**Product**
A driverless counterbalanced pallet stacker, 1,500 kg, for a rental firm that places trucks in warehouses for weeks or months at a time. 150 a year.

**Why**
- Customers want night and peak shifts covered without hiring drivers.
- Units change site often, get knocked, and must go straight back out.

**Loads and lifting**
- 1,500 kg at a 500 mm load centre.
- Pallets 800 to 1,200 mm wide, boarded underneath on all sides, with 78 mm free above the boards.
- Fork height at least 2.7 m, reached with full load within 40 s.
- Passes 2.5 m doors. Forks reach 1.4 m without the truck growing taller.
- Fork carriage to ISO 2328 class 2B, so that the firm's own forks fit.

**Moving**
- At most 3.6 m long with forks and 1.3 m wide. Turning radius 2.0 m.
- Empty mass at most 2.6 t, for the delivery lorries.
- 1 m/s on level dry concrete; 3% ramps with full load.
- Sets pallets down within 15 mm.
- No wires or marks in the customer's floor.

**Energy**
- 48 V. Eight hours' work per charge, then ready again within 1.5 h.
- Existing docks have two sprung contacts, 151 and 246 mm above the floor, on arms 150 mm long.

**People and upkeep**
- ISO 3691-4 and EN 1175.
- Anyone nearby can see what it is doing and stop it from any side.
- Indoors, 5 to 40 °C, dusty.
- Any damaged outer cover changed on site within 15 minutes with hand tools.

**Maker**
A small industrial-truck builder with general machining, fabrication, fitting and paint shops, and regular suppliers of castings, forgings, plastics, hydraulics and electronics.

The designer's answer:

**Nothing may stand under the pallet**

The boards under the pallet rule out support legs, so everything balances on the front wheels. I put the load axle at x = 0 and the fork face 250 mm ahead of it. The rated load then tips with 1,500 × 0.75 = 1,125 kg·m.

Twelve steel slabs of 64 kg sit beside the drive wheel, about 1.38 m back, and three of 44.5 kg sit behind its motor at 1.5 m. Together they hold 768 × 1.38 + 134 × 1.5 = 1,260 kg·m. With the rest of the truck I estimate 1,820, or 1.6 times what the load asks. On a 1,350 mm wheelbase, (1,820 − 1,125) / 1.35 leaves a little over 500 kg on the rear wheel. Cast iron would put some 8% less mass in the same room, and it needs patterns. Flame-cut plate needs none.

Laden, each front wheel carries (3,800 − 515) / 2 = 1,640 kg, or 16 kN, on a polyurethane tread rated at 1,800 kg. That is under a tenth in hand, with masses estimated and the load centred. The wheel load off centre and in braking has to be worked out before release, and may ask for a wider tread. Each runs on two sealed 90 × 140 × 24 ball bearings on a stub axle.

**High shelves behind low doors**

A single fixed mast reaching 2.7 m is taller than the door. A plain two-stage mast starts to grow as soon as the forks rise, which fails the 1.4 m demand. Three stages with free lift would meet it, but add a frame and its rollers for height nobody asked for. I choose two stages with full free lift. A central cylinder of 780 mm stroke raises the carriage 1,560 mm over two leaf chains, and only then does the inner mast rise 1,400 mm.

The inner mast could be lifted by plain cylinders, but with 1,400 mm of stroke they are longer than that when closed and must push high on the inner mast. Two telescopic ones end at 905 mm and push on the shelf from which the free-lift cylinder hangs. They are special bought units with more seals, and I accept that.

The forces:

- Free lift: load and carriage weigh about 1,710 kg, or 16.8 kN. At 100 bar the 75 mm piston pushes with 44.2 kN. Halved by the chains and less 7% friction, that gives 20.5 kN.
- Inner mast: about 1,920 kg, or 18.8 kN, against 2,124 mm² × 10 MPa × 0.93 = 19.75 kN. That is only 5% in hand, and 10% at the relief valve's 105 bar. Because this stage needs the higher pressure, it rises last.
- Chains: 8.4 kN each against a 49 kN breaking load, a factor of 5.8.
- Carriage rollers, 430 mm apart, from the load alone: 14.7 × 0.68 / 0.43 / 2 = 11.6 kN each.

At 12 L/min the full lift takes 1,560/90 + 1,400/94 = 32 s. The mast stage then needs 0.2 L/s × 9.5 MPa = 1.9 kW from a 2.2 kW motor, so losses decide whether that holds.

Posts and rails are sawn S355 mast channel, with rollers picked for 0.4 mm of play. The forks are bought forgings, 100 × 40 × 1,200. They lean back 1 degree, so the empty tips stand 21 mm above the heels, and 40 + 21 = 61 mm still enters the 78 mm opening. Notches in the carriage bars set the fork centres from 460 to 820 mm apart for the different pallets.

**One wheel to drive, steer and stop**

Driving both front wheels would give better grip under load. But the mast foot leaves only 93 mm inside each axle plate, and no motor fits there. A single steered drive wheel under the hood turns ±90 degrees, so the truck pivots about its load axle. The bumper corner then sweeps 1.79 m.

Level running takes about 3,800 × 9.81 × 0.02 × 0.125 = 93 N·m at the wheel. A 3% ramp takes 233 N·m. The motor and 32:1 gearbox give 210 N·m continuously and 550 at peak, up to 1.2 m/s, so short ramps are fine.

Grip is the real limit. With the forks downhill on 3%, about 465 kg stays on the drive wheel and the climb needs 190 kg of pull, a friction of 0.41. At 5% it would need 0.6, which I don't trust on a dusty floor.

Turning the wheel on the spot with the truck empty takes about 0.5 × 13.2 kN × 20 mm = 130 N·m. The servo gives 1.27 × 35 × 111/18 × 0.88 = 240 N·m. A crossed roller bearing under the 25 mm drive plate carries the whole unit. Its recess in the plate and the servo's seat are milled in one clamping, which fixes the gear centres.

**Finding the way and not hitting anyone**

Without floor marks the truck must navigate by the building. I put a lidar on the mast's top bar, where it looks over the closed mast at 2,160 mm. When the mast rises, its rails stand in the forward view.

Two safety scanners sit on the rear corners, and a contact edge runs round a 10 mm bumper plate and stands at least 94 mm outside the covers. Forwards, only the fork-tip sensors watch for people, so travel forks first is held to 0.3 m/s. Their two beams miss most of the width of a 1,200 mm load, so two more scanners must sit at the front corners and look under the carried load across its full width. Their room within 1.3 m and their fields at a pallet have to be worked out. Stops sit on both sides of the screen and at both ends of the hood's front wall. The nearest of these lies over 0.9 m behind the mast's front, so each mast post carries one more, 1,125 mm up and facing outwards. Its button stays 115 mm behind the carriage, so that no hand crosses the path of carriage or load.

A 32-inch display and two lamps, all facing the rear, show what the truck is doing. From the front and the sides they can't be seen, so a domed lamp under each ear at the mast's top repeats the rear lamp of its side. Eyes 1.6 m up and 1 m ahead of a 1,200 mm long load see it over a load whose top stands below 1.6 + 0.49 × 1.0 / 2.44 = 1.8 m. A warning dome hangs under the lidar.

**Energy and lines**

A lithium iron phosphate battery of 48 V and 160 Ah takes 135 A, so a charge lasts 160/135 = 1.2 h. A lead-acid one would help as ballast, but can't recharge in that time. Two brass plates, 196 mm wide, lie 127 mm inside the bumper's edge, which leaves the dock's arms 23 mm of spring travel.

The free-lift hose hangs in a rolling loop of about 105 mm radius, where it may bend to 65. The carriage's cable runs off a spring reel. The traction leads rise along the steering axis, so they only twist.

**Made 150 times, opened often**

The chassis is laser-cut S235 plate, welded, with S355 for the two plates that carry the front wheels. At this volume injection moulds for large covers make no sense, so hood, deck sides, screen shell and lidar pod are vacuum-formed ABS with drafted walls. At the rear a 6 mm steel skirt takes the low knocks. The deck sides have no bumper in front of them for most of their length, so I expect them to be the covers most often changed.

The chassis is welded and painted, then gets wheels, drive, bumper, power unit, electrical panel and ballast. The mast is built lying down, with its stops and lamps, and bolted on with eight M16 screws. Battery, lid and screen follow. The hood goes on last. It draws back after two screws, and comes off to the rear once its lamps are unplugged, while the screen stays. The deck lid has four screws, and each deck side hangs on pegs with two screws reached from under the lid.

**Against the brief**

- 1,500 kg at 500 mm: met against tipping on the level by calculation, 1,820 kg·m against 1,125. The tilt test with raised load is still to be done. Lifting it isn't shown yet: with 5% in hand in the mast stage, the moving parts have to be weighed and the relief valve's setting worked out from that.
- Fork height: met, 3,005 mm against 2,700. Lifting time: 32 s calculated, to be tested.
- Door and free lift: met, 2,249 mm closed under 2,500, forks to 1,605 mm against 1,400.
- Pallets: met, 61 mm of fork in 78, at centres from 460 to 820 mm. ISO 2328 class 2B: met in its sizes, 407 mm over the bars and 152 mm from the forks' underside up to them, but the firm's own forks must be bored for the tip sensors. The front scanners must take over that watch, so that those forks fit unbored.
- Size: met, 3,188 × 1,170 mm over forks and bumper, of 3,600 × 1,300. Turning radius: met, 1.79 m of 2.0.
- Mass: met by estimate, about 2,300 kg of 2,600.
- Speed: met hood first with the forks below 500 mm, up to 1.2 m/s at the wheel; otherwise missed, since it is held to 0.3 m/s. To go faster forks first, the stopping distance on the drive wheel's grip has to be worked out, and it may cost brakes on the front wheels. 3% ramps: to be tested for grip, and long ones for the motor's heat, since they take 233 N·m against 210 continuous.
- 15 mm placing: to be tested.
- No floor marks: met.
- Eight hours: allows 960 W on average, to be tested. Recharge: 1.2 h calculated, to be tested. Dock contacts: met, with the plates centred 151 and 246 mm up and 23 mm of travel.
- ISO 3691-4: missed until the front scanners are fitted. The rest of it and EN 1175: to be tested, above all forks first, since only the drive wheel brakes.
- Stops: met from the sides, beside the mast too; to be tested from the rear, where they lie 0.65 m inside the bumper's edge; missed from straight ahead, where forks and load keep every stop out of reach, so there the front scanners must stop the truck. Visible state: met from the rear and the sides, and from ahead while the load's top stands below 1.8 m; missed ahead of a taller load, which hides the mast's lamps. What can show there, perhaps a light thrown on the floor, has to be worked out.
- Dust and 40 °C: to be tested. 5 °C: not shown; what current the cold battery may take, and the recharge time that follows, have to be worked out with its supplier.
- Cover change in 15 minutes: to be tested. The screen shell is the doubtful one, since the cables pass through it.

**Open points**

The model that follows has none of these yet:

- Holding up release: front scanners, a signal that shows ahead of a tall load, and proof that the front wheels bear their load off centre and in braking.
- For the buyer: is 0.3 m/s enough forks first, and with the forks above 500 mm?

design.py (build123d, millimetres) builds the pieces and their assembly, and ends with product, the parts list, where each made piece names the folder of its shop programs. Its other words: bodies: what moves as one, the first standing still; joins: how the copies of a body hold; joints: a tree, each at 0 in the pose drawn; stops: copies that meet at the end of a range; couples: gears, screws, belts and cables; rolls: how it runs on the floor; cables: drawn only; order: each copy with the way it comes from, and how far; show: about six seconds of the product at work; along: threaded on before the wire is fixed; carries: the load of its use; yearly: how many are made in a year; spec: the ratings, loads, sizes and flows of such a product; drives: what moves each axis; tools: tool points with their payload. Part 1 of 6:

FILE: design.py
"""Driverless counterbalanced pallet stacker, 1500 kg, with a two-stage full-free-lift mast.

x = 0 is the load axle, the forks point to -x and the hood stands at +x. "Near" is -y, "far" is +y.
"""
import functools
import math

from build123d import *


# ---------------------------------------------------------------- chassis
FLOOR = 60  # underside of the base plate
BASE_T = 12
BASE_TOP = FLOOR + BASE_T
BODY_Y = 464  # half width of base plate and skirt
SIDE_T = 4
SIDE_Y = BODY_Y + SIDE_T
DECK_Y = 470  # half width of the deck lid
SIDE_TAIL = 1210  # where the side plate ends on the skirt
FRONT_X = 82  # front edge of the deck's covers
DECK_TOP = 858
LID_T = 2
LID_R = 48
LID_GRIP = (110, 22)  # finger notch in the lid's rear edge
LID_RIB_X, LID_RIB_L = (380, 720), 910  # two ribs across the lid's underside, between the side plates
LID_RIB_W, LID_RIB_DEEP, LID_RIB_FLANGE = 40, 25, 20  # their hat section
BULK_X, BULK_T, BULK_TOP = 90, 12, 795  # front bulkhead
CHEEK_T = 15
RIB_DEEP = 80  # stiffens the bulkhead where the mast pulls on it
GIRDER_Y, GIRDER_T, GIRDER_TOP = 215, 10, 400  # two girders from the mast to the drive
GIRDER_WINDOWS = ((140, 440, 320), (490, 850, 280), (900, 1080, 320))  # from, to, top: ways for hoses and cables
SKIRT_X, SKIRT_T, SKIRT_R, SKIRT_FRONT = 1596, 6, 156, 1190
WALL_X, WALL_T = 862, 6  # the hood's front wall
WALL_FLANGE, WALL_FLANGE_Z = 50, (230, 1070)
BEAM_Y, BEAM_END, BEAM_DEEP = 190, 1135, 70  # carries hood and screen
ARM_X, ARM_DROP_X, ARM_END, ARM_T = 1105, 1170, 1425, 6  # holds the traction leads over the steering axis
DRIVE_PLATE_T, DRIVE_PLATE_X, SLEW_SEAT = 25, 1120, 5  # with a recess that centres the slewing bearing
WELL_R = 185  # opening for the drive wheel
LUG_X, LUG_Y, LUG_T = (200, 790), 440, 6  # screws of the deck lid
HOSE_Z = 100  # the hoses pass under the mast's ties
WAY_D, GROMMET_T, FLOOR_WAY, LIDAR_WAY = 38, 3, (1160, -400), (385, 690)  # holes for hoses and cables
SKIRT_WAY_D, SKIRT_WAY_ANGLE, SKIRT_WAY_Z = 16, 50, 88  # each scanner's cable enters the skirt's corner behind its bracket
CLIP_T, CLIP_WALL, CLIP_ARM = 1.6, 2.3, 6  # P-clips
CLIP_D, EDGE_CLIP_D, LOOM_CLIP_D = 11, 4, 26  # the leads that they hold
EDGE_CLIP_Y, CHARGE_CLIP_X = -445, (1180, 1380)

# ballast: six slabs each side of the drive and three behind its motor. The empty truck holds 1820 kg m about the load axle,
# the rated load tips with 1125, and 510 kg stay on the drive wheel
SLAB_X, SLAB_Y, SLAB_T, SLABS = (1218, 1564), (235, 447), 120, 6
SLAB_R = 140
TIE_X, TIE_Y = (1275, 1470), 335
BALLAST_TOP = BASE_TOP + SLABS * SLAB_T
TAIL_X, TAIL_ROOM, TAIL_SLABS, TAIL_TIE = 1400, 162, 3, (1500, 180)  # the room is a radius about the steering axis
TAIL_TOP = GIRDER_TOP + TAIL_SLABS * SLAB_T
SLAB_EYE, TAIL_EYE, EYE_DEEP = (1380, 335), (1500, 125), 30  # M16 for lifting eyes

# ---------------------------------------------------------------- load wheels
WHEEL_D, WHEEL_W, HUB_D = 250, 70, 190
AXLE_Z = WHEEL_D / 2
WHEEL_GAP = 3  # between cheek and wheel
WHEEL_BEARING = (90, 140, 24)  # 6018
WHEEL_RIB = 10  # shoulder between the two bearings
AXLE_COLLAR, AXLE_SPIGOT_D = 5, 70
AXLE_END = AXLE_COLLAR + 2 * WHEEL_BEARING[2] + WHEEL_RIB
CAP_D, CAP_T, CAP_PCD = 170, 14, 66
GUARD_R, GUARD_T, GUARD_W, GUARD_ARC = 140, 5, 58, (-22, 202)

# ---------------------------------------------------------------- mast
MAST_Y, MAST_TOP = 348, 2160
POST = (140, 56, 12)  # channel: depth, flange, wall
RAIL = (108, 46, 14)  # inner channel
RAIL_Y, RAIL_Z = 309, 80  # its back and its foot
FOOT_T = 20
POST_BACK = POST[0] / 2
BACK_BAR_H, BACK_BAR_Z = 100, (180, 740)  # bolted to the bulkhead
MAST_SCREW_Y, MAST_SCREW_STEP, MAST_DOWEL_Y = 255, 50, 120
MID_BAR_Z, MID_BAR_T = (870, 980), 25
TOP_BAR_X, TOP_BAR_T, TOP_BAR_Z = 157, 20, (2032, 2135)
GUSSET_LOW, GUSSET_EYE = 1940, (120, 2080)
EAR_T, EAR_Z, EAR_OUT = 15, 2125, 428
POST_BOSS, POST_BOSS_AT = (60, 20), (15, 650)  # a round boss on each post
TIE_T, TIE_HALF = 12, 288  # the inner mast's three ties
TIE_X0 = RAIL[0] / 2
LOW_TIE_Z, MID_TIE_Z, TOP_TIE_Z = (125, 285), (755, 905), (2048, 2128)
SHELF_T, LOW_SHELF_TOP = 25, 214
MID_SHELF_TOP = MID_TIE_Z[1] + SHELF_T
WEB_Y, WEB_T, WEB_FRONT, WEB_LAND = 62, 10, -56, 8  # two webs hang the low shelf from the middle shelf; the land takes their welds
WEB_WINDOW_W, WEB_WINDOWS = 44, ((218, 286), (380, 690))  # from, to: the lower one is for the port's elbow and its spanner
MAST_ROLLER_Z, MAST_ROLLER_D, MAST_ROLLER_W = 145, 115.6, 21  # at each rail's foot, running in the post
TOP_ROLLER_Z, TRACK_H, TRACK_Z = 2100, 24, 660  # at each post's top, running between two tracks on the rail's back
FORK_ROLLER_D, FORK_ROLLER_W, ROLLER_BORE = 79.6, 27, 35
MAST_STUD, FORK_STUD, STUD_SPIGOT_D, STUD_SPIGOT = (2, 19), (4, 25), 25, 9  # each stud's collar and seat
PAD_D, PAD_T, SHIM_T = 44, 4.5, 1  # bronze side thrust pad; its shim is peeled to leave 0.5 a side
PAD_SPIGOT_D, PAD_SOCKET = 25, 3  # the top rollers' pads are pressed into their studs
CLIP_Z, CLIP_X = (1050, 1450, 1850), 40  # lidar and dome cables on the far post
MAST_STOP_X, MAST_STOP, MAST_STOP_LUG = -28, (68, 56), 43  # a stop's housing on each post: wide, deep; its screws stand clear of the thrust pad's way
MAST_LAMP_AT, MAST_LAMP, MAST_LAMP_SCREW, LAMP_LEAD_X = (-10, 390), (80, 56), 33, -48  # a lamp under each ear, and its lead's way down the post

# lift: forks from 45 to 3005
FORK_TOP, FORK_LOWEST = 195, 45
LIFTED = FORK_TOP - FORK_LOWEST
RAM_STROKE, STAGE_STROKE = 780, 700
MAST_CYL_X, MAST_CYL_Y, MAST_CYL_TOP = 16, 185, 870  # short telescopic cylinders behind the deck and the middle bar
RAM_X = -10
BARREL_D, BARREL_BORE, ROD_D, ROD_L = 90, 75, 63, 883
CYL_BASE_H, CYL_BASE_SPIGOT, PORT_Z = 40, 5, 19  # the barrel's weld keeps clear of the port's seal face
PORT_D, PORT_PITCH, PORT_DEEP = 16.66, 1.337, 14  # G 3/8
PORT_FACE, PORT_FACE_D, PORT_SEAL = BARREL_D / 2 - 2, 25, (17.28, 19.63, 23.8, 2.03)  # spot face for a bonded seal G 3/8
PISTON_H, PISTON_SEAT, ROD_SPIGOT = 48, 19, (30, 10)
GLAND_THREAD, GLAND_HEAD, GLAND_NECK, GLAND_NOSE = 80, 40, 24, 17  # M80 x 2
ROD_Z = LOW_SHELF_TOP + CYL_BASE_H + CYL_BASE_SPIGOT + PISTON_H + LIFTED / 2
BARREL_Z = LOW_SHELF_TOP + CYL_BASE_H
BARREL_TOP = ROD_Z - LIFTED / 2 + RAM_STROKE + GLAND_NECK + GLAND_NOSE
HEAD_D, HEAD_SEAT = 90, 26  # crosshead; the rod ends so far under its axis
SHEAVE_Z = ROD_Z + ROD_L + HEAD_SEAT
SHEAVE_D, SHEAVE_TREAD, SHEAVE_W, SHEAVE_GROOVE = 145, 105, 50, 26
SHEAVE_BEARING, SHEAVE_RIB = (35, 72, 17), 6  # 6207
SHEAVE_SPAN = 2 * SHEAVE_BEARING[2] + SHEAVE_RIB
CHAIN_Y, CHAIN_D = 117, 15  # leaf chains BL534
CHAIN_R = (SHEAVE_TREAD + CHAIN_D) / 2
CHAIN_PITCH, CHAIN_PIN, CHAIN_PLATE = 15.875, 5.94, (15.1, 2.44)  # ISO 4347 LH1034
ANCHOR_L, ANCHOR_HEAD, ANCHOR_D, ANCHOR_PIN_Z, ANCHOR_RISE = 95, 32, 25, 24, 25
ANCHOR_SLOT, ANCHOR_SLOT_Y = 5.2, [s * 1.5 * CHAIN_PLATE[1] for s in (-1, 1)]  # laced 3 x 4: for the two pairs of plates of the chain's inner link
CLEVIS_D, CLEVIS_L, CLEVIS_HOLE, SPLIT_PIN_D = 6, 30, 26.8, 1.6  # ISO 2341 B
LINK_TOP = ANCHOR_PIN_Z + CHAIN_PITCH + CHAIN_PLATE[0] / 2

# the free lift's feed: a riser pipe on the mast's foot, a hose that hangs in a rolling loop under the low shelf, and a pipe to the port
HOSE_D, HOSE_BEND, HOSE_STRAIGHT = 17, 75, 26  # ISO 11237 R17 DN10, 210 bar, bends to 65 inside; the radius of the fixed hoses; what stays straight at a ferrule
PIPE_D, PIPE_WALL, PIPE_BEND, PIPE_TAIL = 12, 1.5, 24, 30  # EN 10305-4
CONE_D, CONE_PITCH, CONE_SOCKET, CONE_L, HOSE_END_L = 18, 1.5, 7, 11, 49  # ISO 8434-1 L12; the ferrule ends so far past the pipe's end
ELBOW_UP = 26  # from the port's axis to the pipe's end
PIPE_CLAMP, CLAMP_SCREW, CLAMP_SEAT, CLAMP_GAP = (28, 30, 13.5), 10, 7, 0.4  # half of a clamp DIN 3015-1 size 1; the gap lets the halves squeeze
RISER_X, RISER_Y, RISER_CLAMP_Z, PORT_CLAMP_Z = -25, 136, (270, 555, 840), 310
GUIDE_Y, GUIDE_SHEET, GUIDE_FLANGE, GUIDE_TOP = (76, 161), 5, 32, 895  # it carries the riser, and keeps the loop's fixed leg off the carriage
GUIDE_X = RISER_X - PIPE_CLAMP[2]
PORT_PIPE_Y, PORT_PIPE_Z, PORT_PIPE_L = -WEB_Y - PIPE_CLAMP[2], LOW_SHELF_TOP + PORT_Z + ELBOW_UP, 75
PORT_PIPE_TURN = math.degrees(math.asin((RISER_X - RAM_X) / (2 * PIPE_BEND)))  # both legs of the loop hang in one plane
LOOP_Z = 190  # centre of the loop, whose radius is 105, with the mast closed
LOOP_END_Z = LOOP_Z + HOSE_STRAIGHT + HOSE_END_L
RISER_END_Z = LOOP_END_Z + STAGE_STROKE

# ---------------------------------------------------------------- carriage: ISO 2328 class 2B
FORK_L, FORK_W, FORK_T, FORK_Y, FORK_FACE, SHANK_H = 1200, 100, 40, 290, -250, 560
BAR_T, BAR_H, BAR_HALF, LIP_T, LIP_H, LIP_ANGLE = 40, 70, 498, 16, 13, 20
BAR_FACE = FORK_FACE + FORK_T
BAR_BACK = BAR_FACE + BAR_T
BAR_LOW = FORK_TOP - FORK_T + 152
BAR_TOP = BAR_LOW + 407
NOTCH_Y, NOTCH_W, NOTCH_DEEP = (230, FORK_Y, 350, 410), 14, 10  # fork positions
HEEL_R, HEEL_OUT_R, TIP_T, TIP_L, TIP_R = 26, 50, 24, 260, 20
TIP_SENSOR, TIP_SENSOR_Z, FORK_WAY_D = (12, 45), -13, 7  # M12 x 1 in each tip, and its cable's way through the blade
SET_BACK = 1  # degrees: the empty forks rise 21 at the tip, and the rated load bends them level
HOOK_T, HOOK_H, HOOK_PLAY, HOOK_R = 36, FORK_TOP + SHANK_H - BAR_TOP, 0.5, 12
END_T, END_Z = 12, (235, 728)
END_SCREW = 28  # from the bar's plain edge
PLATE_Y, PLATE_T = 260, 20  # roller plates
FORK_ROLLER_Z = (265, 695)
STOP_BLOCK = (20, 40)  # the carriage's upper stop, on the top tie
YOKE_Z, YOKE_T = 325, 25  # takes the chain anchors
WIRE_X, WIRE_Y, WIRE_OUTLET, WIRE_SCREW = -62, -192, 14, 49  # height encoder, between the posts under the yoke
REEL, REEL_AT, REEL_OUTLET, REEL_SCREW = (180, 74), (-129, 120), 70, (-11, 99)  # cable reel on the yoke
REEL_WAY, SOCKET_SCREW = (REEL_AT[0], REEL_AT[1] + REEL_OUTLET), 20  # its cable runs down to a socket on the mast's foot
CAMERA_UP, CAMERA_SCREW = BAR_LOW + 42, 52  # pallet camera, on the lower bar
EYE_Y, EYE_Z, EYE_SCREW, BOX_Z = 50, FORK_TOP + 18, 16, 270  # pallet sensors, level with the pallet's middle block and boards, and their junction box
HANGER_X, HANGER_Y, HANGER_T = BAR_BACK - 16, 80, 10  # their plate, under the lower bar

# ---------------------------------------------------------------- drive unit
STEER_X = 1350
DRIVE_W = 80
SLEW = (115, 240, 28)  # crossed roller bearing
SLEW_PITCH, SLEW_PCI, SLEW_PCO, SLEW_N = 178, 139, 217, 12
SLEW_Z = GIRDER_TOP - DRIVE_PLATE_T + SLEW_SEAT - SLEW[2]
MODULE, RING_TEETH, PINION_TEETH, BACKLASH = 2.5, 111, 18, 0.15
RING_H, RING_FACE, RING_BORE, SEAT_D, PILOT_H = 30, 27, 80, 166, 5
RING_Z = SLEW_Z - RING_H
RING_DOWEL = (0, -100)
DOWEL_D, DOWEL_HEAD_L, DOWEL_LAND, DOWEL_LEAD, DOWEL_SHANK_D, DOWEL_SHANK_L = 8, 10, 1.6, 6, 6, 9  # diamond pin DIN 6321 C, head g6 and shank n6
PINION_X = STEER_X - MODULE * (RING_TEETH + PINION_TEETH) / 2
PINION_Z, PINION_H, PINION_BORE, KEY = RING_Z + 2, 28, 16, 5
SERVO_NOSE, SERVO_PCD, SERVO_RATIO = 60, 90, 35
ADAPTER_FLOOR, ADAPTER_H, ADAPTER_FLANGE, ADAPTER_D, ADAPTER_BORE = 12, 52, 20, 230, 156
ADAPTER_Z = SLEW_Z + SLEW[2]
MOTOR_Z, MOTOR_H, MOTOR_D, MOTOR_PCD, MOTOR_FLANGE = ADAPTER_Z + ADAPTER_H, 250, 170, 200, 14
BRAKE_D, BRAKE_H = 128, 48
LAY_Y, SPUR_RATIO, BEVEL_RATIO = 84, 5, 6.4
HUB_FACE, WHEEL_PCD, WHEEL_BOLTS, RIM_WEB = 4, 100, 8, 12
STOP_PIN_D, STOP_PIN_L, STOP_PIN_UP = 20, 40, 30  # they stand in blind holes
STOP_R, STOP_ANGLE, ZERO_R = 128, 102, 142  # the stop screw meets its pins 3 degrees past the range, and passes the zero switch at 2

# ---------------------------------------------------------------- covers
HOOD_FRONT, HOOD_REAR, HOOD_Y, HOOD_LOW, HOOD_TOP = 860, 1610, 472, 380, 1255
HOOD_T, HOOD_LEAN, HOOD_CREST_R, HOOD_EDGE_R = 4, 5, 220, 160
HOOD_DRAFT = 1  # the sides lean in so that the hood leaves its forming tool
CATCH_Y, CATCH_T, CATCH_WINDOW, CATCH_PLAY = 150, 20, (382, 394), 0.5  # two tongues hold the hood's lower edge in windows of the skirt
SEAT_Y, SEAT_END, SEAT_T, SEAT_R, SEAT_GAP = 110, 1112, 8, 12, 1  # the screen stands in a slot of the hood, which draws off to the rear without it
HOOD_SCREWS, SLEEVE_D, SLEEVE_HOLE = [(900, -150), (900, 150)], 10, 10.5  # sleeves take the screws' force past hood and fascia
HOOD_WINDOW = [(HOOD_FRONT - 30, 1078), (1298, 1078, 80), (1338, 530, 110), (1465, 412, 330), (1620, 372)]
PANEL_T, PANEL_GAP, PANEL_END = 2, 0.5, 270  # grey hood sides
PANEL_Y = HOOD_Y - HOOD_T - PANEL_GAP - PANEL_T  # their inner face at the hood's lower edge
PANEL_EDGE = [(WALL_X, 222), (1372, 222), (1372, 302), (1620, 302), (1620, 460), (1432, 460), (1432, 500), (1372, 590), (1338, 1096, 50), (WALL_X, 1096)]
PANEL_SCREW_X, PANEL_SCREW_Z, PANEL_TAIL_SCREW = 892, (270, 500, 730), (288, 390)
VENT, VENT_RADII, VENT_SLOT, VENT_ARC = (1200, 983), (22, 38, 54), 9, 52
FAN, FAN_T, FAN_STUD = 120, 25, 105
FASCIA_T, FASCIA_Y, FASCIA_LOW, FASCIA_LOW_Y, FASCIA_R = 2, 278, 220, 250, 105  # heights run up the hood's rear face
LAMP, LAMP_Y, LAMP_UP, LAMP_STUD = (180, 66, 5), 135, 465, 60
WAVE_DEEP, WAVE_T, WAVE_EDGE_R, TRAY_DRAFT = 20, 3, 9, 3
WAVE_EDGE = [(FRONT_X, 602, 12), (330, 596, 620), (560, 490, 230), (625, 285, 900), (705, 100, 170), (1345, 100, 11), (1085, 335, 620),
             (985, 570, 700), (945, 775, 150), (810, DECK_TOP, 230), (FRONT_X, DECK_TOP, 50)]
WAVE_BOSSES, WAVE_PEGS = [(230, 790), (780, 790)], [(230, 660), (780, 470), (800, 160), (1120, 160)]  # screwed from the open deck; hung in keyholes
BOSS_D, PEG_NECK, PEG_HEAD, PEG_DROP = 22, 12, (20, 5), 18

# screen
SCREEN_X, SCREEN_DEEP, SCREEN_Y, SCREEN_T, SCREEN_EDGE_R = 1054, 76, 384, 3, 10
SCREEN_LOW, BACK_T = HOOD_TOP - HOOD_T + SEAT_T, 6
SCREEN_SHOULDER, SCREEN_PEAK, SCREEN_CROWN_R, SCREEN_CORNER_R = 1806, 1866, 1950, 60
WINDOW, WINDOW_Z, WINDOW_R = (688, 396), 1508, 4
CAMERA, CAMERA_Z = (124, 48), 1783
SEAM, SEAM_Z = (730, 2, 0.6), 1740  # between the display's frame and the camera's brow
BUTTON_Z, BUTTON_UP, BUTTON_HOLE = 1597, 27, 22.3
STOP_BRACKET, STOP_BRACKET_SCREW = (70, 42, 46), (18, 22)  # wide, foot, high: it leads a blow on the stop into the back plate; its screws from the wall and the middle
SCREEN_BOSSES = [(y, z) for y in (-320, 320) for z in (1283, 1755)]
VESA = 100
FOOT_Y, FOOT_L, FOOT_SCREW_X, FOOT_SCREW_Y, LOOM_X = 150, 60, 1018, (-90, -30, 30, 90), 1082

# lidar pod
LIDAR_X, HEIGHT = 195, 2249
POD_X, POD_Y, POD_TOP, POD_T, POD_R, POD_EDGE_R = (94, 294), 172, 2175, 4, 100, 30  # its sides lean in so that it leaves its forming tool
LIDAR_SHELF_T, POD_FLOOR_T, GUARD_DISC, GUARD_POST = 6, 2, (176, 4), 55
LIDAR_SHELF_TOP = TOP_BAR_Z[1] + LIDAR_SHELF_T
POD_SCREW_Y, LIDAR_SCREW = 100, (15, 36)

# bumper and charging plates
BUMPER_X, BUMPER_Y, BUMPER_FRONT, BUMPER_R, BUMPER_T = 1735, 585, 1180, 170, 10
BUMPER_SLOT_X, BUMPER_SLOT_Y = (1215, 1500), (485, 545)  # in each arm
EDGE_OUT, EDGE_LIP, EDGE_H = 14, 8, 30  # contact edge
BUMPER_SCREWS = [(x, s * y) for x, y in ((1250, 440), (1400, 440), (1565, 150)) for s in (-1, 1)]
TAB_L, TAB_H, TAB_T, TAB_SCREW_X, TAB_SCREW_Z = 110, 38, 6, (1230, 1265, 1300), 85
SCANNER, SCANNER_SIDE, SCANNER_TOP, BRACKET_T, SCANNER_SCREW = (1603, 500), 80, 175, 3, 25
CONTACT, CONTACT_Z, CONTACT_SCREW_Y = (196, 52, 18), (151, 246), 60
INSULATOR, INSULATOR_SCREW = (270, 190, 12), (120, 78)
POLE_Y, POLE_L, POLE_DEEP, LUG = 82, 40, 9, (16, 2.4, 31, 10.6)  # each plate's stud, and its cable lug: palm, thickness, reach, tube
INSULATOR_Z = sum(CONTACT_Z) / 2

# ---------------------------------------------------------------- supply and controls
BATTERY, BATTERY_X = (500, 380, 340), 570
BATTERY_SCREWS = [(BATTERY_X + a * (BATTERY[0] / 2 + 13), b * 130) for a in (-1, 1) for b in (-1, 1)]
PUMP_X, PUMP_Z, PUMP_SCREW = 620, 345, 41
PUMP_Y = GIRDER_Y + GIRDER_T
BOARD_PANEL, BOARD_PANEL_Z, BOARD_PANEL_T, SPACER_D, SPACER_L = (800, 620), 760, 6, 14, 18
BOARD_PANEL_X = WALL_X + WALL_T + SPACER_L
BOARD_PANEL_SCREWS = [(y, z) for y in (-385, 385) for z in (470, 650, 830)]
SAFETY_LEADS = ("near wall stop", "near scanner", "edge", "contactor", "steering enable", "drive enable", "far scanner", "start", "far wall stop",
                "supply", "steering angle", "height", "near screen stop", "fork tips", "speed", "far screen stop", "pressure", "network", "charge inlet", "coil relay",
                "near mast stop", "far mast stop")
RELAY_LEADS = ("control", "brake in", "brake", "valve in", "valve")
STRIP_LEADS = ("supply", "fork tips", "carriage", "pallet", "display", "lidar", "lidar network", "camera network")
DEVICES = {  # place on the panel (y, z), size (across, high, deep), power studs, keyed sockets, screw
    "Pump controller": (270, 580, (180, 140, 70), 5, 6, 6), "Traction controller": (60, 580, (180, 140, 70), 5, 6, 6), "Steering drive": (-110, 580, (126, 150, 45), 3, 6, 4),
    "Main contactor": (-220, 640, (80, 100, 75), 2, 1, 4), "Charge contactor": (-315, 640, (80, 100, 75), 2, 1, 4), "Fuse holder": (-270, 510, (150, 70, 40), 2, 4, 4),
    "Steering fuse": (-110, 700, (90, 50, 40), 2, 0, 4), "Converter": (-280, 830, (160, 100, 40), 2, 5, 4), "Safety controller": (-105, 850, (180, 110, 80), 0, len(SAFETY_LEADS), 4),
    "Computer": (260, 830, (200, 140, 60), 0, 5, 4), "Network switch": (260, 1000, (150, 90, 40), 0, 5, 4), "Terminal strip": (20, 1000, (240, 80, 45), 0, len(STRIP_LEADS), 4),
    "Sounder": (-280, 990, (80, 80, 45), 0, 1, 4), "Safety relay": (165, 692, (120, 64, 60), 0, len(RELAY_LEADS), 4)}
LACE_BAR, LACE_Z, LACE_Y, LACE_RISE = (790, 24, 4), (742, 930), 380, 100  # the leads are tied to two slotted bars between the rows
DEVICE_EDGE, DEVICE_FOOT = 8, 6
IO_BOARD, IO_AT, IO_RISE = (140, 100, 1.6), (70, 850), 10
IO_HOLES = [(x, y) for x in (-65, 0, 65) for y in (-45, 45)]
IO_PLUGS = {"supply": (-45, 36), "bus in": (-15, 36), "bus out": (15, 36), "mast": (45, 36), "pallet": (54, 18),  # on the board
            **{name: (18 * k - 54, -36) for k, name in enumerate(("sounder", "charge contactor", "near fan", "far fan", "near lamp", "far lamp", "dome"))}}
STOP_BUTTON_Y, START_Y, SWITCH_Z = 380, -170, 1125  # these stops are seen past the mast; those on the screen, from the rear and the sides
INLET_Y, INLET, INLET_SCREW = 170, (56, 36, 50), 40  # socket for a hand charger
CUP_BORE, CUP_DEEP, CUP_T = 76, 26, 4  # stop buttons and isolator are sunk into the hood's wall
CUP_FLOOR = WALL_X + WALL_T + CUP_DEEP
WALL_WAY, NEAR_WALL_WAY, BATTERY_WAY, WALL_WAY_SIZE = (330, 420), (-330, 420), (0, 436), (110, 44)  # cables to the deck

# threads: pitch, clearance hole
PITCH = {3: 0.5, 4: 0.7, 5: 0.8, 6: 1, 8: 1.25, 10: 1.5, 12: 1.75, 16: 2, 20: 2.5}
CLEAR = {3: 3.4, 4: 4.5, 5: 5.5, 6: 6.6, 8: 9, 10: 11, 12: 13.5, 16: 17.5, 20: 22}
TIGHT = 0.02  # interference of the bearing rings that turn under the load
SINK = 2.24  # ISO 10642 head over its thread
UP = (Align.CENTER, Align.CENTER, Align.MIN)
DOWN = (Align.CENTER, Align.CENTER, Align.MAX)
SIDES = (-1, 1)
X, Y, Z = Vector(1, 0, 0), Vector(0, 1, 0), Vector(0, 0, 1)


# ================================================================ sketch and feature helpers
def tan(angle):
    return math.tan(math.radians(angle))


def polar(radius, angle):
    return radius * math.cos(math.radians(angle)), radius * math.sin(math.radians(angle))


def circle_of(diameter, count, start=0):
    return [polar(diameter / 2, start + 360 * k / count) for k in range(count)]


def corners_of(x, y):
    return [(a * x, b * y) for a in SIDES for b in SIDES]


def rounded_edges(corners):
    """Lines and tangent arcs round the corners (u, v) or (u, v, radius)."""
    points, ends = [Vector(*c[:2]) for c in corners], []
    for k, corner in enumerate(corners):
        here = points[k]
        back, on = (points[k - 1] - here).normalized(), (points[(k + 1) % len(points)] - here).normalized()
        radius, half = corner[2] if len(corner) > 2 else 0, math.acos(max(-1, back.dot(on))) / 2
        reach = radius / math.tan(half)
        ends.append((here + back * reach, here + (back + on).normalized() * (radius / math.sin(half) - radius) if radius else None, here + on * reach))
    edges = []
    for (start, middle, end), after in zip(ends, ends[1:] + ends[:1]):
        if middle is not None:
            edges.append(Edge.make_three_point_arc(start, middle, end))
        if (after[0] - end).length > 1e-6:
            edges.append(Edge.make_line(end, after[0]))
    return edges


def rounded(corners):
    face = Face(Wire(rounded_edges(corners)))
    return face if face.normal_at().Z > 0 else -face


def mirrored(half):
    """A whole outline from the half with v > 0."""
    return half + [(c[0], -c[1], *c[2:]) for c in reversed(half)]


def paired(half):
    """A whole outline from the half with u > 0."""
    return half + [(-c[0], *c[1:]) for c in reversed(half)]


def box(u0, u1, v0, v1, radius=0):
    return rounded([(u0, v0, radius), (u1, v0, radius), (u1, v1, radius), (u0, v1, radius)])


def chamfered(profile):
    """The points of a turned section, from corners (r, z) or (r, z, chamfer)."""
    points = []
    for k, corner in enumerate(profile):
        here = Vector(*corner[:2])
        for other in (profile[k - 1], profile[(k + 1) % len(profile)]) if len(corner) > 2 else (corner,):
            point = here + (Vector(*other[:2]) - here).normalized() * corner[2] if len(corner) > 2 else here
            points.append((round(point.X, 4), round(point.Y, 4)))
    return points


def section(profile):
    """A turned section, ready to revolve about z."""
    return Plane.XZ * rounded(chamfered(profile))


def ring(bore, outside, low, high, edge=0):
    return [(bore / 2, low), (outside / 2, low, edge), (outside / 2, high, edge), (bore / 2, high)] if edge else [(bore / 2, low), (outside / 2, low), (outside / 2, high), (bore / 2, high)]


def blind(d, depth):
    """A drilled hole with its point, from z = 0 down."""
    return Solid.revolve(section([(0, 0), (d / 2, 0), (d / 2, -depth), (0, -depth - d / 2 / tan(59))]), 360, Axis.Z)


def tapped(d, depth, pitch=None):
    """A blind thread from z = 0 down, with its core hole three pitches deeper."""
    pitch = pitch or PITCH[d]
    core, low = round(d - pitch, 1) / 2, depth + 3 * pitch
    return Solid.revolve(section([(0, 0), (d / 2, 0), (d / 2, -depth), (core, -depth), (core, -low), (0, -low - core / tan(59))]), 360, Axis.Z)


def at(point, way=Z, across=None):
    """A place whose z runs along way."""
    way = Vector(way)
    return Location(Plane(Vector(point), across or (Y if abs(way.X) > 0.9 else X), way))


def gear_outline(teeth):
    """Involute teeth of 20 degrees, one of them on +x."""
    pitch_r = MODULE * teeth / 2
    base, tip, root = pitch_r * math.cos(math.radians(20)), pitch_r + MODULE, pitch_r - 1.25 * MODULE

    def half_tooth(r):
        pressure = math.acos(min(1, base / r))
        return math.degrees((math.pi * MODULE / 2 - BACKLASH) / (2 * pitch_r) + tan(20) - math.radians(20) - math.tan(pressure) + pressure)

    low, edges = max(base, root), []
    for k in range(teeth):
        middle, step = 360 * k / teeth, 360 / teeth
        rise, fall = ([polar(r, middle + s * half_tooth(r)) for r in (root, low, (2 * low + tip) / 3, tip)] for s in SIDES)
        edges += [Edge.make_three_point_arc(*rise[1:]), Edge.make_line(rise[3], fall[3]), Edge.make_three_point_arc(*fall[:0:-1]),
                  Edge.make_line(fall[0], polar(root, middle + step - half_tooth(root)))]
        if low > root:
            edges += [Edge.make_line(*rise[:2]), Edge.make_line(fall[1], fall[0])]
    return Face(Wire(edges))


REAR_FACE = Plane((HOOD_REAR, 0, HOOD_LOW), Y, (math.cos(math.radians(HOOD_LEAN)), 0, math.sin(math.radians(HOOD_LEAN))))


def leaning(side, y):
    """The hood's leaning side: x along the truck, y towards the far side from the face at half width y, z up from the hood's lower edge."""
    return Pos(0, side * y, HOOD_LOW) * Rot(side * HOOD_DRAFT, 0, 0)


def from_hood_low(corners):
    return [(c[0], c[1] - HOOD_LOW, *c[2:]) for c in corners]


# ================================================================ chassis: laser-cut plate, welded
def clip_rise(d):
    return d / 2 + CLIP_WALL


def clip_reach(d):
    return clip_rise(d) + CLIP_ARM


BULKHEAD_WAYS = [(y, HOSE_Z + 5) for y in (-MAST_CYL_Y, 0, RISER_Y, MAST_CYL_Y)] + [LIDAR_WAY, (-LIDAR_WAY[0], LIDAR_WAY[1])]  # hoses, encoder cables, and those of the two posts
SKIRT_CORNER = (SKIRT_X - SKIRT_R, BODY_Y - SKIRT_R)
SKIRT_WAYS = [Pos(SKIRT_CORNER[0], s * SKIRT_CORNER[1], SKIRT_WAY_Z) * at((*polar(SKIRT_R, s * SKIRT_WAY_ANGLE), 0), (*polar(1, s * SKIRT_WAY_ANGLE), 0), Z) for s in SIDES]
EDGE_CLIP = (FLOOR_WAY[0] - clip_reach(EDGE_CLIP_D), EDGE_CLIP_Y)
CHARGE_CLIPS = [(x, INSULATOR_Z - clip_reach(CLIP_D)) for x in CHARGE_CLIP_X]
SWITCHES = [(k * STOP_BUTTON_Y, SWITCH_Z) for k in (-1, 0, 1)]
INLET_SCREWS = [(INLET_Y + s * INLET_SCREW, SWITCH_Z) for s in SIDES]
TAIL_TIES = [(TAIL_TIE[0], s * TAIL_TIE[1]) for s in SIDES]


def make_base_plate():
    with BuildPart() as plate:
        with BuildSketch():
            add(rounded(mirrored([(BULK_X, BODY_Y), (SKIRT_X, BODY_Y, SKIRT_R)])))
            with Locations((STEER_X, 0)):
                Circle(WELL_R, mode=Mode.SUBTRACT)
            add(box(380, 790, -150, 150, 40), mode=Mode.SUBTRACT)  # air for the battery
            with Locations(FLOOR_WAY):
                Circle(WAY_D / 2, mode=Mode.SUBTRACT)
            with Locations(*[(x, s * TIE_Y) for x in TIE_X for s in SIDES]):
                Circle(CLEAR[20] / 2, mode=Mode.SUBTRACT)
        extrude(amount=BASE_T)
        with Locations(*BATTERY_SCREWS):
            Hole(8 / 2)
        with Locations(*BUMPER_SCREWS):
            Hole(10 / 2)
        with Locations(EDGE_CLIP):
            Hole(5 / 2)
    return plate.part


def make_girder():
    with BuildPart() as girder:
        with BuildSketch():
            add(box(BULK_X + BULK_T, SKIRT_X - SKIRT_T, BASE_TOP, GIRDER_TOP))
            for x0, x1, top in GIRDER_WINDOWS:
                add(box(x0, x1, 120, top, 50), mode=Mode.SUBTRACT)
            with Locations(*[(PUMP_X + s * PUMP_SCREW, PUMP_Z) for s in SIDES]):
                Circle(CLEAR[10] / 2, mode=Mode.SUBTRACT)
        extrude(amount=GIRDER_T)
        with Locations(*CHARGE_CLIPS):
            Hole(5 / 2)
    return girder.part


MAST_SCREWS = [(s * MAST_SCREW_Y, k * MAST_SCREW_STEP / 2) for s in SIDES for k in SIDES]


def make_bulkhead():
    with BuildPart() as plate:
        with BuildSketch():
            add(box(CHEEK_T - BODY_Y, BODY_Y - CHEEK_T, BASE_TOP, BULK_TOP))
            with Locations(*BULKHEAD_WAYS):
                Circle(WAY_D / 2, mode=Mode.SUBTRACT)
            with Locations(*[(y, z + dz) for z in BACK_BAR_Z for y, dz in MAST_SCREWS]):
                Circle(CLEAR[16] / 2, mode=Mode.SUBTRACT)
        extrude(amount=BULK_T)
        with Locations(*[(s * MAST_DOWEL_Y, BACK_BAR_Z[1]) for s in SIDES]):
            Hole(12.2 / 2)
    return plate.part


def make_bulkhead_rib():
    front, half = BULK_X + BULK_T, BODY_Y - CHEEK_T
    with BuildPart() as rib:
        extrude(rounded(mirrored([(front, half), (front + 30, half), (front + RIB_DEEP, half - 120, 100)])), BULK_T)
    return rib.part


def make_axle_cheek():
    back = BULK_X + BULK_T + 30
    with BuildPart() as cheek:
        with BuildSketch():
            with Locations((0, AXLE_Z)):
                Circle(GUARD_R + GUARD_T + 6)
            add(rounded([(-18, AXLE_Z), (-18, 270), (18, 618, 10), (BULK_X, 618), (BULK_X, BULK_TOP), (back, BULK_TOP), (back + 40, 330, 200), (400, BASE_TOP + 40), (400, BASE_TOP), (0, BASE_TOP)]))
            add(rounded([(-200, -50), (400, -50), (400, BASE_TOP), (BULK_X, BASE_TOP), (BULK_X, FLOOR - 5), (-200, FLOOR - 5)]), mode=Mode.SUBTRACT)
            with Locations((0, AXLE_Z)):
                Circle(AXLE_SPIGOT_D / 2 + 0.2, mode=Mode.SUBTRACT)
        extrude(amount=CHEEK_T)
    return cheek.part


def make_side_plate():
    top, low_top = DECK_TOP - LID_T, PANEL_EDGE[0][1] - 2
    with BuildPart() as plate:
        with BuildSketch():
            add(rounded([(FRONT_X + 4, FLOOR), (SIDE_TAIL, FLOOR), (SIDE_TAIL, low_top), (WALL_X - 1, low_top, 5), (WALL_X - 1, top), (LUG_X[0] - 35, top), (LUG_X[0] - 35, BULK_TOP, 10), (FRONT_X + 4, BULK_TOP)]))
            with Locations((0, AXLE_Z)):
                Circle(GUARD_R + GUARD_T + 8, mode=Mode.SUBTRACT)
            with Locations(*WAVE_BOSSES):
                Circle(CLEAR[6] / 2, mode=Mode.SUBTRACT)
            for x, z in WAVE_PEGS:  # keyholes
                SlotCenterPoint((x, z + PEG_DROP / 2), (x, z), PEG_NECK + 0.5, mode=Mode.SUBTRACT)
                with Locations((x, z + PEG_DROP)):
                    Circle(PEG_HEAD[0] / 2 + 1, mode=Mode.SUBTRACT)
        extrude(amount=SIDE_T)
    return plate.part


def make_wheel_guard():
    with BuildPart() as guard:
        with BuildSketch(Plane.XZ):
            add(box(GUARD_R, GUARD_R + GUARD_T, -GUARD_W / 2, GUARD_W / 2))
        revolve(axis=Axis.Z, revolution_arc=GUARD_ARC[1] - GUARD_ARC[0])
    return guard.part


def make_skirt():
    with BuildPart() as skirt:
        with BuildSketch(Plane.XY.offset(BASE_TOP)):
            add(rounded(mirrored([(SKIRT_FRONT, BODY_Y), (SKIRT_X, BODY_Y, SKIRT_R)])))
            add(rounded(mirrored([(SKIRT_FRONT - 1, BODY_Y - SKIRT_T), (SKIRT_X - SKIRT_T, BODY_Y - SKIRT_T, SKIRT_R - SKIRT_T)])), mode=Mode.SUBTRACT)
        extrude(amount=GIRDER_TOP - BASE_TOP)
        with BuildSketch(Plane.YZ.offset(SKIRT_X)):
            with Locations(*[(0, z) for z in CONTACT_Z]):
                RectangleRounded(CONTACT[0] + 12, CONTACT[1] + 12, 10)
            with Locations(*[(y, INSULATOR_Z + z) for y, z in corners_of(*INSULATOR_SCREW)]):
                Circle(6 / 2)
            with Locations(*[(p.position.Y, p.position.Z) for p in PANEL_TAIL_PLACES]):
                Circle(5 / 2)
            with Locations(*[(s * (CATCH_Y - CATCH_T / 2), sum(CATCH_WINDOW) / 2) for s in SIDES]):
                Rectangle(CATCH_T + 4 * CATCH_PLAY, CATCH_WINDOW[1] - CATCH_WINDOW[0])
        extrude(amount=-SKIRT_T, mode=Mode.SUBTRACT)
        with BuildSketch(Plane.XZ):
            with Locations(*[(x, TAB_SCREW_Z) for x in TAB_SCREW_X]):
                Circle(6 / 2)
        extrude(amount=BODY_Y, both=True, mode=Mode.SUBTRACT)
        with Locations(*SKIRT_WAYS):
            Hole(SKIRT_WAY_D / 2, 2 * SKIRT_T)
    return skirt.part


SERVO_SEAT, SERVO_SEAT_D, SLEW_SEAT_D = (PINION_X - STEER_X, 0, DRIVE_PLATE_T), SERVO_NOSE + 0.1, SLEW[1] + 0.05
STOP_PINS, ZERO_SCREWS = [polar(STOP_R, s * STOP_ANGLE) for s in SIDES], [(ZERO_R, s * 12) for s in SIDES]


def make_drive_plate():
    with BuildPart() as plate:
        with BuildSketch():
            add(box(DRIVE_PLATE_X - STEER_X, SLAB_X[1] - STEER_X, -GIRDER_Y, GIRDER_Y))
            Circle(SLEW_PITCH / 2 + 7, mode=Mode.SUBTRACT)
        extrude(amount=DRIVE_PLATE_T)
        Cylinder(SLEW_SEAT_D / 2, SLEW_SEAT, align=UP, mode=Mode.SUBTRACT)
        with Locations(SERVO_SEAT):
            Hole(SERVO_SEAT_D / 2)
        with Locations(*circle_of(SLEW_PCO, SLEW_N, 15)):
            Hole(CLEAR[8] / 2)
        with Locations(*[(PINION_X - STEER_X + x, y) for x, y in circle_of(SERVO_PCD, 4, 45)]):
            Hole(6 / 2)
        with Locations(*[(x, y, DRIVE_PLATE_T) for x, y in STOP_PINS]):
            add(blind(STOP_PIN_D + 0.2, STOP_PIN_L - STOP_PIN_UP), mode=Mode.SUBTRACT)
        with Locations(*[(x - STEER_X, y) for x, y in TAIL_TIES]):
            Hole(20 / 2)
        with Locations(*ZERO_SCREWS):
            Hole(5 / 2)
    return plate.part


def make_hood_wall():
    """The hood's front wall; its two flanges lean with the hood and take the grey sides."""
    low, high = WALL_FLANGE_Z
    top, notch = HOOD_TOP - HOOD_T - 1, GIRDER_Y + GIRDER_T + 0.3
    edge = lambda z, inward: PANEL_Y - inward - (z - HOOD_LOW) * tan(HOOD_DRAFT)
    with BuildPart() as wall:
        with BuildSketch(Plane.YZ.offset(WALL_X)):
            add(rounded(paired([(notch, GIRDER_TOP), (notch, BASE_TOP), (BODY_Y, BASE_TOP), (BODY_Y, low - 10), (edge(low, 18), low - 10),
                                (edge(high, 18), high + 10), (edge(high, 1), high + 10), (edge(top, 1), top, HOOD_EDGE_R)])))
            with Locations(*SWITCHES):
                Circle(CUP_BORE / 2, mode=Mode.SUBTRACT)
            with Locations((START_Y, SWITCH_Z)):
                Circle(BUTTON_HOLE / 2, mode=Mode.SUBTRACT)
            with Locations((INLET_Y, SWITCH_Z)):
                RectangleRounded(INLET[0] + 1, INLET[1] + 1, 4, mode=Mode.SUBTRACT)
            with Locations(*INLET_SCREWS):
                Circle(5 / 2, mode=Mode.SUBTRACT)
            with Locations(WALL_WAY, NEAR_WALL_WAY, BATTERY_WAY):
                SlotOverall(*WALL_WAY_SIZE, mode=Mode.SUBTRACT)
            with Locations(*BOARD_PANEL_SCREWS):
                Circle(6 / 2, mode=Mode.SUBTRACT)
        extrude(amount=WALL_T)
        for s in SIDES:
            lean = leaning(s, PANEL_Y)
            with BuildSketch(Plane(lean).offset(low - HOOD_LOW)):
                x0, x1 = WALL_X, WALL_X + WALL_FLANGE
                add(rounded([(x0, -s * 30), (x0, 0, 2.5 * WALL_T), (x1, 0), (x1, -s * WALL_T), (x0 + WALL_T, -s * WALL_T, 1.5 * WALL_T), (x0 + WALL_T, -s * 30)]))
            extrude(amount=high - low)
            with Locations(*[lean * at((PANEL_SCREW_X, 0, z - HOOD_LOW), s * Y) for z in PANEL_SCREW_Z]):
                Hole(5 / 2, WALL_T)
    return wall.part


CUP_PROFILE = [(CUP_BORE / 2, 0), (CUP_BORE / 2 + CUP_T, 0), (CUP_BORE / 2 + CUP_T, CUP_DEEP + CUP_T, 1), (BUTTON_HOLE / 2, CUP_DEEP + CUP_T), (BUTTON_HOLE / 2, CUP_DEEP), (CUP_BORE / 2, CUP_DEEP)]


def make_switch_cup():
    with BuildPart() as cup:
        revolve(section(CUP_PROFILE), Axis.Z)
    return cup.part


def make_screen_beam():
    with BuildPart() as beam:
        with BuildSketch(Plane.YZ.offset(WALL_X + WALL_T)):
            add(rounded(paired([(BEAM_Y - WALL_T, -WALL_T, 1.5 * WALL_T), (BEAM_Y - WALL_T, -BEAM_DEEP), (BEAM_Y, -BEAM_DEEP), (BEAM_Y, 0, 2.5 * WALL_T)])))
        extrude(amount=BEAM_END - WALL_X - WALL_T)
        with Locations((LOOM_X, 0)):
            Hole(WAY_D / 2)
        with Locations(*[(FOOT_SCREW_X, y) for y in FOOT_SCREW_Y], *HOOD_SCREWS):
            Hole(6 / 2)
    return beam.part


ARM_TOP = HOOD_TOP - HOOD_T - BEAM_DEEP
LOOM_CLIP, LAMP_SOCKET_X = ((ARM_DROP_X + STEER_X) / 2, -clip_reach(LOOM_CLIP_D)), ARM_END - 28


def make_cable_arm():
    """The traction leads rise through one bush, are clamped on top, and drop through the other."""
    with BuildPart() as arm:
        with BuildSketch():
            add(rounded(mirrored([(ARM_X, BEAM_Y), (BEAM_END + 5, BEAM_Y, 10), (ARM_DROP_X + 20, 45, 30), (ARM_END, 35, 25)])))
            with Locations((ARM_DROP_X, 0), (STEER_X, 0)):
                Circle(WAY_D / 2, mode=Mode.SUBTRACT)
            with Locations((LAMP_SOCKET_X, 0)):
                Circle(BUTTON_HOLE / 2, mode=Mode.SUBTRACT)
        extrude(amount=ARM_T)
        with Locations(LOOM_CLIP):
            Hole(5 / 2)
    return arm.part


def make_lid_lug():
    with BuildPart() as lug:
        with BuildSketch():
            add(rounded(paired([(25, -16, 10), (25, BODY_Y - LUG_Y)])))
        extrude(amount=LUG_T)
        Hole(6 / 2)
    return lug.part


def make_ballast_slab():
    (x0, x1), (y0, y1) = SLAB_X, SLAB_Y
    with BuildPart() as slab:
        with BuildSketch():
            add(rounded([(x0, y0, 15), (x1, y0, 15), (x1, y1, SLAB_R), (x0, y1, 15)]))
        extrude(amount=SLAB_T)
        with Locations(*[(x, TIE_Y) for x in TIE_X]):
            Hole(24 / 2)
        with Locations((*SLAB_EYE, SLAB_T), at((*SLAB_EYE, 0), -Z)):  # the near slabs lie upside down
            add(tapped(16, EYE_DEEP), mode=Mode.SUBTRACT)
    return slab.part


def make_tail_slab():
    half = GIRDER_Y + GIRDER_T
    with BuildPart() as slab:
        with BuildSketch():
            add(box(TAIL_X, SLAB_X[1], -half, half, 15))
            with Locations((STEER_X, 0)):
                Circle(TAIL_ROOM, mode=Mode.SUBTRACT)
        extrude(amount=SLAB_T)
        with Locations(*TAIL_TIES):
            Hole(24 / 2)
        with Locations(*[(TAIL_EYE[0], s * TAIL_EYE[1], SLAB_T) for s in SIDES]):
            add(tapped(16, EYE_DEEP), mode=Mode.SUBTRACT)
    return slab.part


# ================================================================ load wheels
AXLE_PROFILE = [(0, -CHEEK_T + 4), (AXLE_SPIGOT_D / 2, -CHEEK_T + 4, 1), (AXLE_SPIGOT_D / 2, 0), (51, 0), (51, AXLE_COLLAR), (WHEEL_BEARING[0] / 2, AXLE_COLLAR),
                (WHEEL_BEARING[0] / 2, AXLE_END - 0.5, 1), (0, AXLE_END - 0.5)]
HUB_SEAT = AXLE_COLLAR - WHEEL_GAP + WHEEL_BEARING[2]
HUB_RECESS = (CAP_D / 2 + 2, AXLE_END - WHEEL_GAP + 2)  # radius, floor: the hub backs the whole tread, and turns round the cap
HUB_BORE_R = (WHEEL_BEARING[1] - TIGHT) / 2
HUB_PROFILE = [(HUB_BORE_R, 0, 1), (HUB_D / 2, 0, 0.5), (HUB_D / 2, WHEEL_W, 0.5), (HUB_RECESS[0], WHEEL_W, 1), HUB_RECESS, (HUB_BORE_R, HUB_RECESS[1], 1),
               (HUB_BORE_R, HUB_SEAT + WHEEL_RIB), (64, HUB_SEAT + WHEEL_RIB), (64, HUB_SEAT), (HUB_BORE_R, HUB_SEAT)]

WHEEL_SPACER_PROFILE = ring(WHEEL_BEARING[0] + 0.2, 102, 0, WHEEL_RIB)
CAP_PROFILE = [(0, 0), (51, 0), (51, 4), (CAP_D / 2, 4), (CAP_D / 2, CAP_T, 3), (0, CAP_T)]


def make_stub_axle():
    with BuildPart() as axle:
        revolve(section(AXLE_PROFILE), Axis.Z)
        with Locations(*[(x, y, AXLE_END - 0.5) for x, y in circle_of(CAP_PCD, 3, 90)]):
            add(tapped(8, 20), mode=Mode.SUBTRACT)
    return axle.part


def make_wheel_hub():
    with BuildPart() as hub:
        revolve(section(HUB_PROFILE), Axis.Z)
    return hub.part


def make_wheel_spacer():
    with BuildPart() as spacer:
        revolve(section(WHEEL_SPACER_PROFILE), Axis.Z)
    return spacer.part


def make_hub_cap():
    """It stands still, and clamps the inner rings on the axle."""
    with BuildPart() as cap:
        revolve(section(CAP_PROFILE), Axis.Z)
        with Locations(*[(x, y, CAP_T) for x, y in circle_of(CAP_PCD, 3, 90)]):
            CounterSinkHole(CLEAR[8] / 2, SINK * 8 / 2, counter_sink_angle=90)
    return cap.part


# ================================================================ outer mast
def channel(depth, flange, wall):
    return rounded(paired([(depth / 2, 0), (depth / 2, flange), (depth / 2 - wall, flange), (depth / 2 - wall, wall)]))


def make_post(way=1):
    """The far post stands turned round, so its holes for stop and lamp lead change sides."""
    holes = [(MAST_STOP_X, SWITCH_Z + s * MAST_STOP_LUG) for s in SIDES] + [(LAMP_LEAD_X + clip_reach(EDGE_CLIP_D), z) for z in CLIP_Z[1:]]
    with BuildPart() as post:
        extrude(channel(*POST), MAST_TOP - BASE_TOP)
        with Locations(*[at((way * x, 0, z - BASE_TOP), -Y) for x, z in holes]):
            Hole(5 / 2, POST[2])
        with Locations(at((0, 0, TOP_ROLLER_Z - BASE_TOP), -Y)):  # the top roller's screw lies flush
            CounterSinkHole(CLEAR[16] / 2, SINK * 16 / 2, POST[2], 90)
    return post.part


def make_cable_post():
    with BuildPart() as post:
        add(make_post(-1))
        with Locations(*[at((clip_reach(CLIP_D) - CLIP_X, 0, z - BASE_TOP), -Y) for z in CLIP_Z]):
            Hole(5 / 2, POST[2])
    return post.part


POST_BOSS_PROFILE = [(0, 0), (POST_BOSS[0] / 2, 0), (POST_BOSS[0] / 2, POST_BOSS[1], 3), (0, POST_BOSS[1])]


def make_post_boss():
    with BuildPart() as boss:
        revolve(section(POST_BOSS_PROFILE), Axis.Z)
    return boss.part


def make_mast_foot():
    front, ear = WIRE_X - 38, REEL_WAY[0] - SOCKET_SCREW - 12
    with BuildPart() as foot:
        with BuildSketch():
            add(rounded(mirrored([(front, PLATE_Y, 15), (-POST_BACK - 8, MAST_Y + 8, 6), (BULK_X - 4, MAST_Y + 8, 6)])))
            add(rounded([(front, REEL_WAY[1] - 40), (front, REEL_WAY[1] + 40), (ear, REEL_WAY[1] + 18, 12), (ear, REEL_WAY[1] - 18, 12)]))
        extrude(amount=FOOT_T)
        with Locations(*[at((MAST_CYL_X, s * MAST_CYL_Y, 0), -Z) for s in SIDES]):
            CounterSinkHole(CLEAR[12] / 2, SINK * 12 / 2, counter_sink_angle=90)
        with Locations(*[(WIRE_X, WIRE_Y + WIRE_OUTLET + s * WIRE_SCREW) for s in SIDES], *[(REEL_WAY[0] + s * SOCKET_SCREW, REEL_WAY[1]) for s in SIDES]):
            Hole(5 / 2)
    return foot.part


def make_back_bar():
    with BuildPart() as bar:
        Box(2 * MAST_Y - 20, BACK_BAR_H, BULK_X - POST_BACK, align=UP)
        with Locations(*MAST_SCREWS):
            Hole(16 / 2)
        with Locations(*[(s * MAST_DOWEL_Y, 0) for s in SIDES]):
            Hole(12 / 2)
    return bar.part


def make_middle_bar():
    with BuildPart() as bar:
        extrude(box(-MAST_Y, MAST_Y, *MID_BAR_Z, 3), MID_BAR_T)
    return bar.part


def make_top_bar():
    low, high = TOP_BAR_Z
    with BuildPart() as bar:
        extrude(rounded(paired([(MAST_Y, low), (MAST_Y, EAR_Z), (MAST_Y - POST[2] - 1, EAR_Z), (MAST_Y - POST[2] - 1, high)])), TOP_BAR_T)
        with Locations(*[at((s * POD_SCREW_Y, z, TOP_BAR_T / 2), way * Y) for s in SIDES for z, way in ((low, -1), (high, 1))]):
            add(tapped(6, 16), mode=Mode.SUBTRACT)
    return bar.part


def make_gusset():
    """It sets the top bar back, so that the inner mast can pass."""
    low = TOP_BAR_Z[0]
    with BuildPart() as gusset:
        with BuildSketch():
            with BuildLine():
                Polyline((POST_BACK + 6, GUSSET_LOW), (POST_BACK, GUSSET_LOW), (POST_BACK, EAR_Z), (TOP_BAR_X, EAR_Z), (TOP_BAR_X, low))
                RadiusArc((TOP_BAR_X, low), (POST_BACK + 6, GUSSET_LOW), -170)
            make_face()
            with Locations(GUSSET_EYE):
                Circle(16, mode=Mode.SUBTRACT)
        extrude(amount=POST[2])
    return gusset.part


def make_ear():
    back, inner = TOP_BAR_X + TOP_BAR_T + 6, MAST_Y - POST[2]
    with BuildPart() as ear:
        extrude(rounded([(-POST_BACK, MAST_Y), (POST_BACK, MAST_Y), (POST_BACK, inner), (back, inner), (back, EAR_OUT, 45), (-POST_BACK, EAR_OUT, 45)]), EAR_T)
        with Locations(*[(MAST_LAMP_AT[0] + s * MAST_LAMP_SCREW, MAST_LAMP_AT[1]) for s in SIDES]):
            Hole(5 / 2)
    return ear.part


# ================================================================ inner mast and rollers
def make_rail():
    with BuildPart() as rail:
        extrude(channel(*RAIL), MAST_TOP - RAIL_Z)
        with Locations(at((0, 0, MAST_ROLLER_Z - RAIL_Z), -Y)):
            Hole(STUD_SPIGOT_D / 2, RAIL[2])
    return rail.part


def make_track():
    """Two carry the rail's flanges on behind its back, and make it an I-section."""
    with BuildPart() as track:
        Box(RAIL[2], TRACK_H, MAST_TOP - TRACK_Z, align=UP)
    return track.part


def make_low_tie():
    with BuildPart() as tie:
        extrude(box(-TIE_HALF, TIE_HALF, *LOW_TIE_Z, 3), TIE_T)
    return tie.part


def make_middle_tie():
    with BuildPart() as tie:
        with BuildSketch():
            add(box(-TIE_HALF, TIE_HALF, *MID_TIE_Z, 3))
            with Locations(*[(s * CHAIN_Y, MID_TIE_Z[1]) for s in SIDES]):  # room for the anchors' nuts
                RectangleRounded(48, 140, 12, mode=Mode.SUBTRACT)
        extrude(amount=TIE_T)
    return tie.part


def make_top_tie():
    with BuildPart() as tie:
        extrude(box(-TIE_HALF, TIE_HALF, *TOP_TIE_Z, 3), TIE_T)
    return tie.part
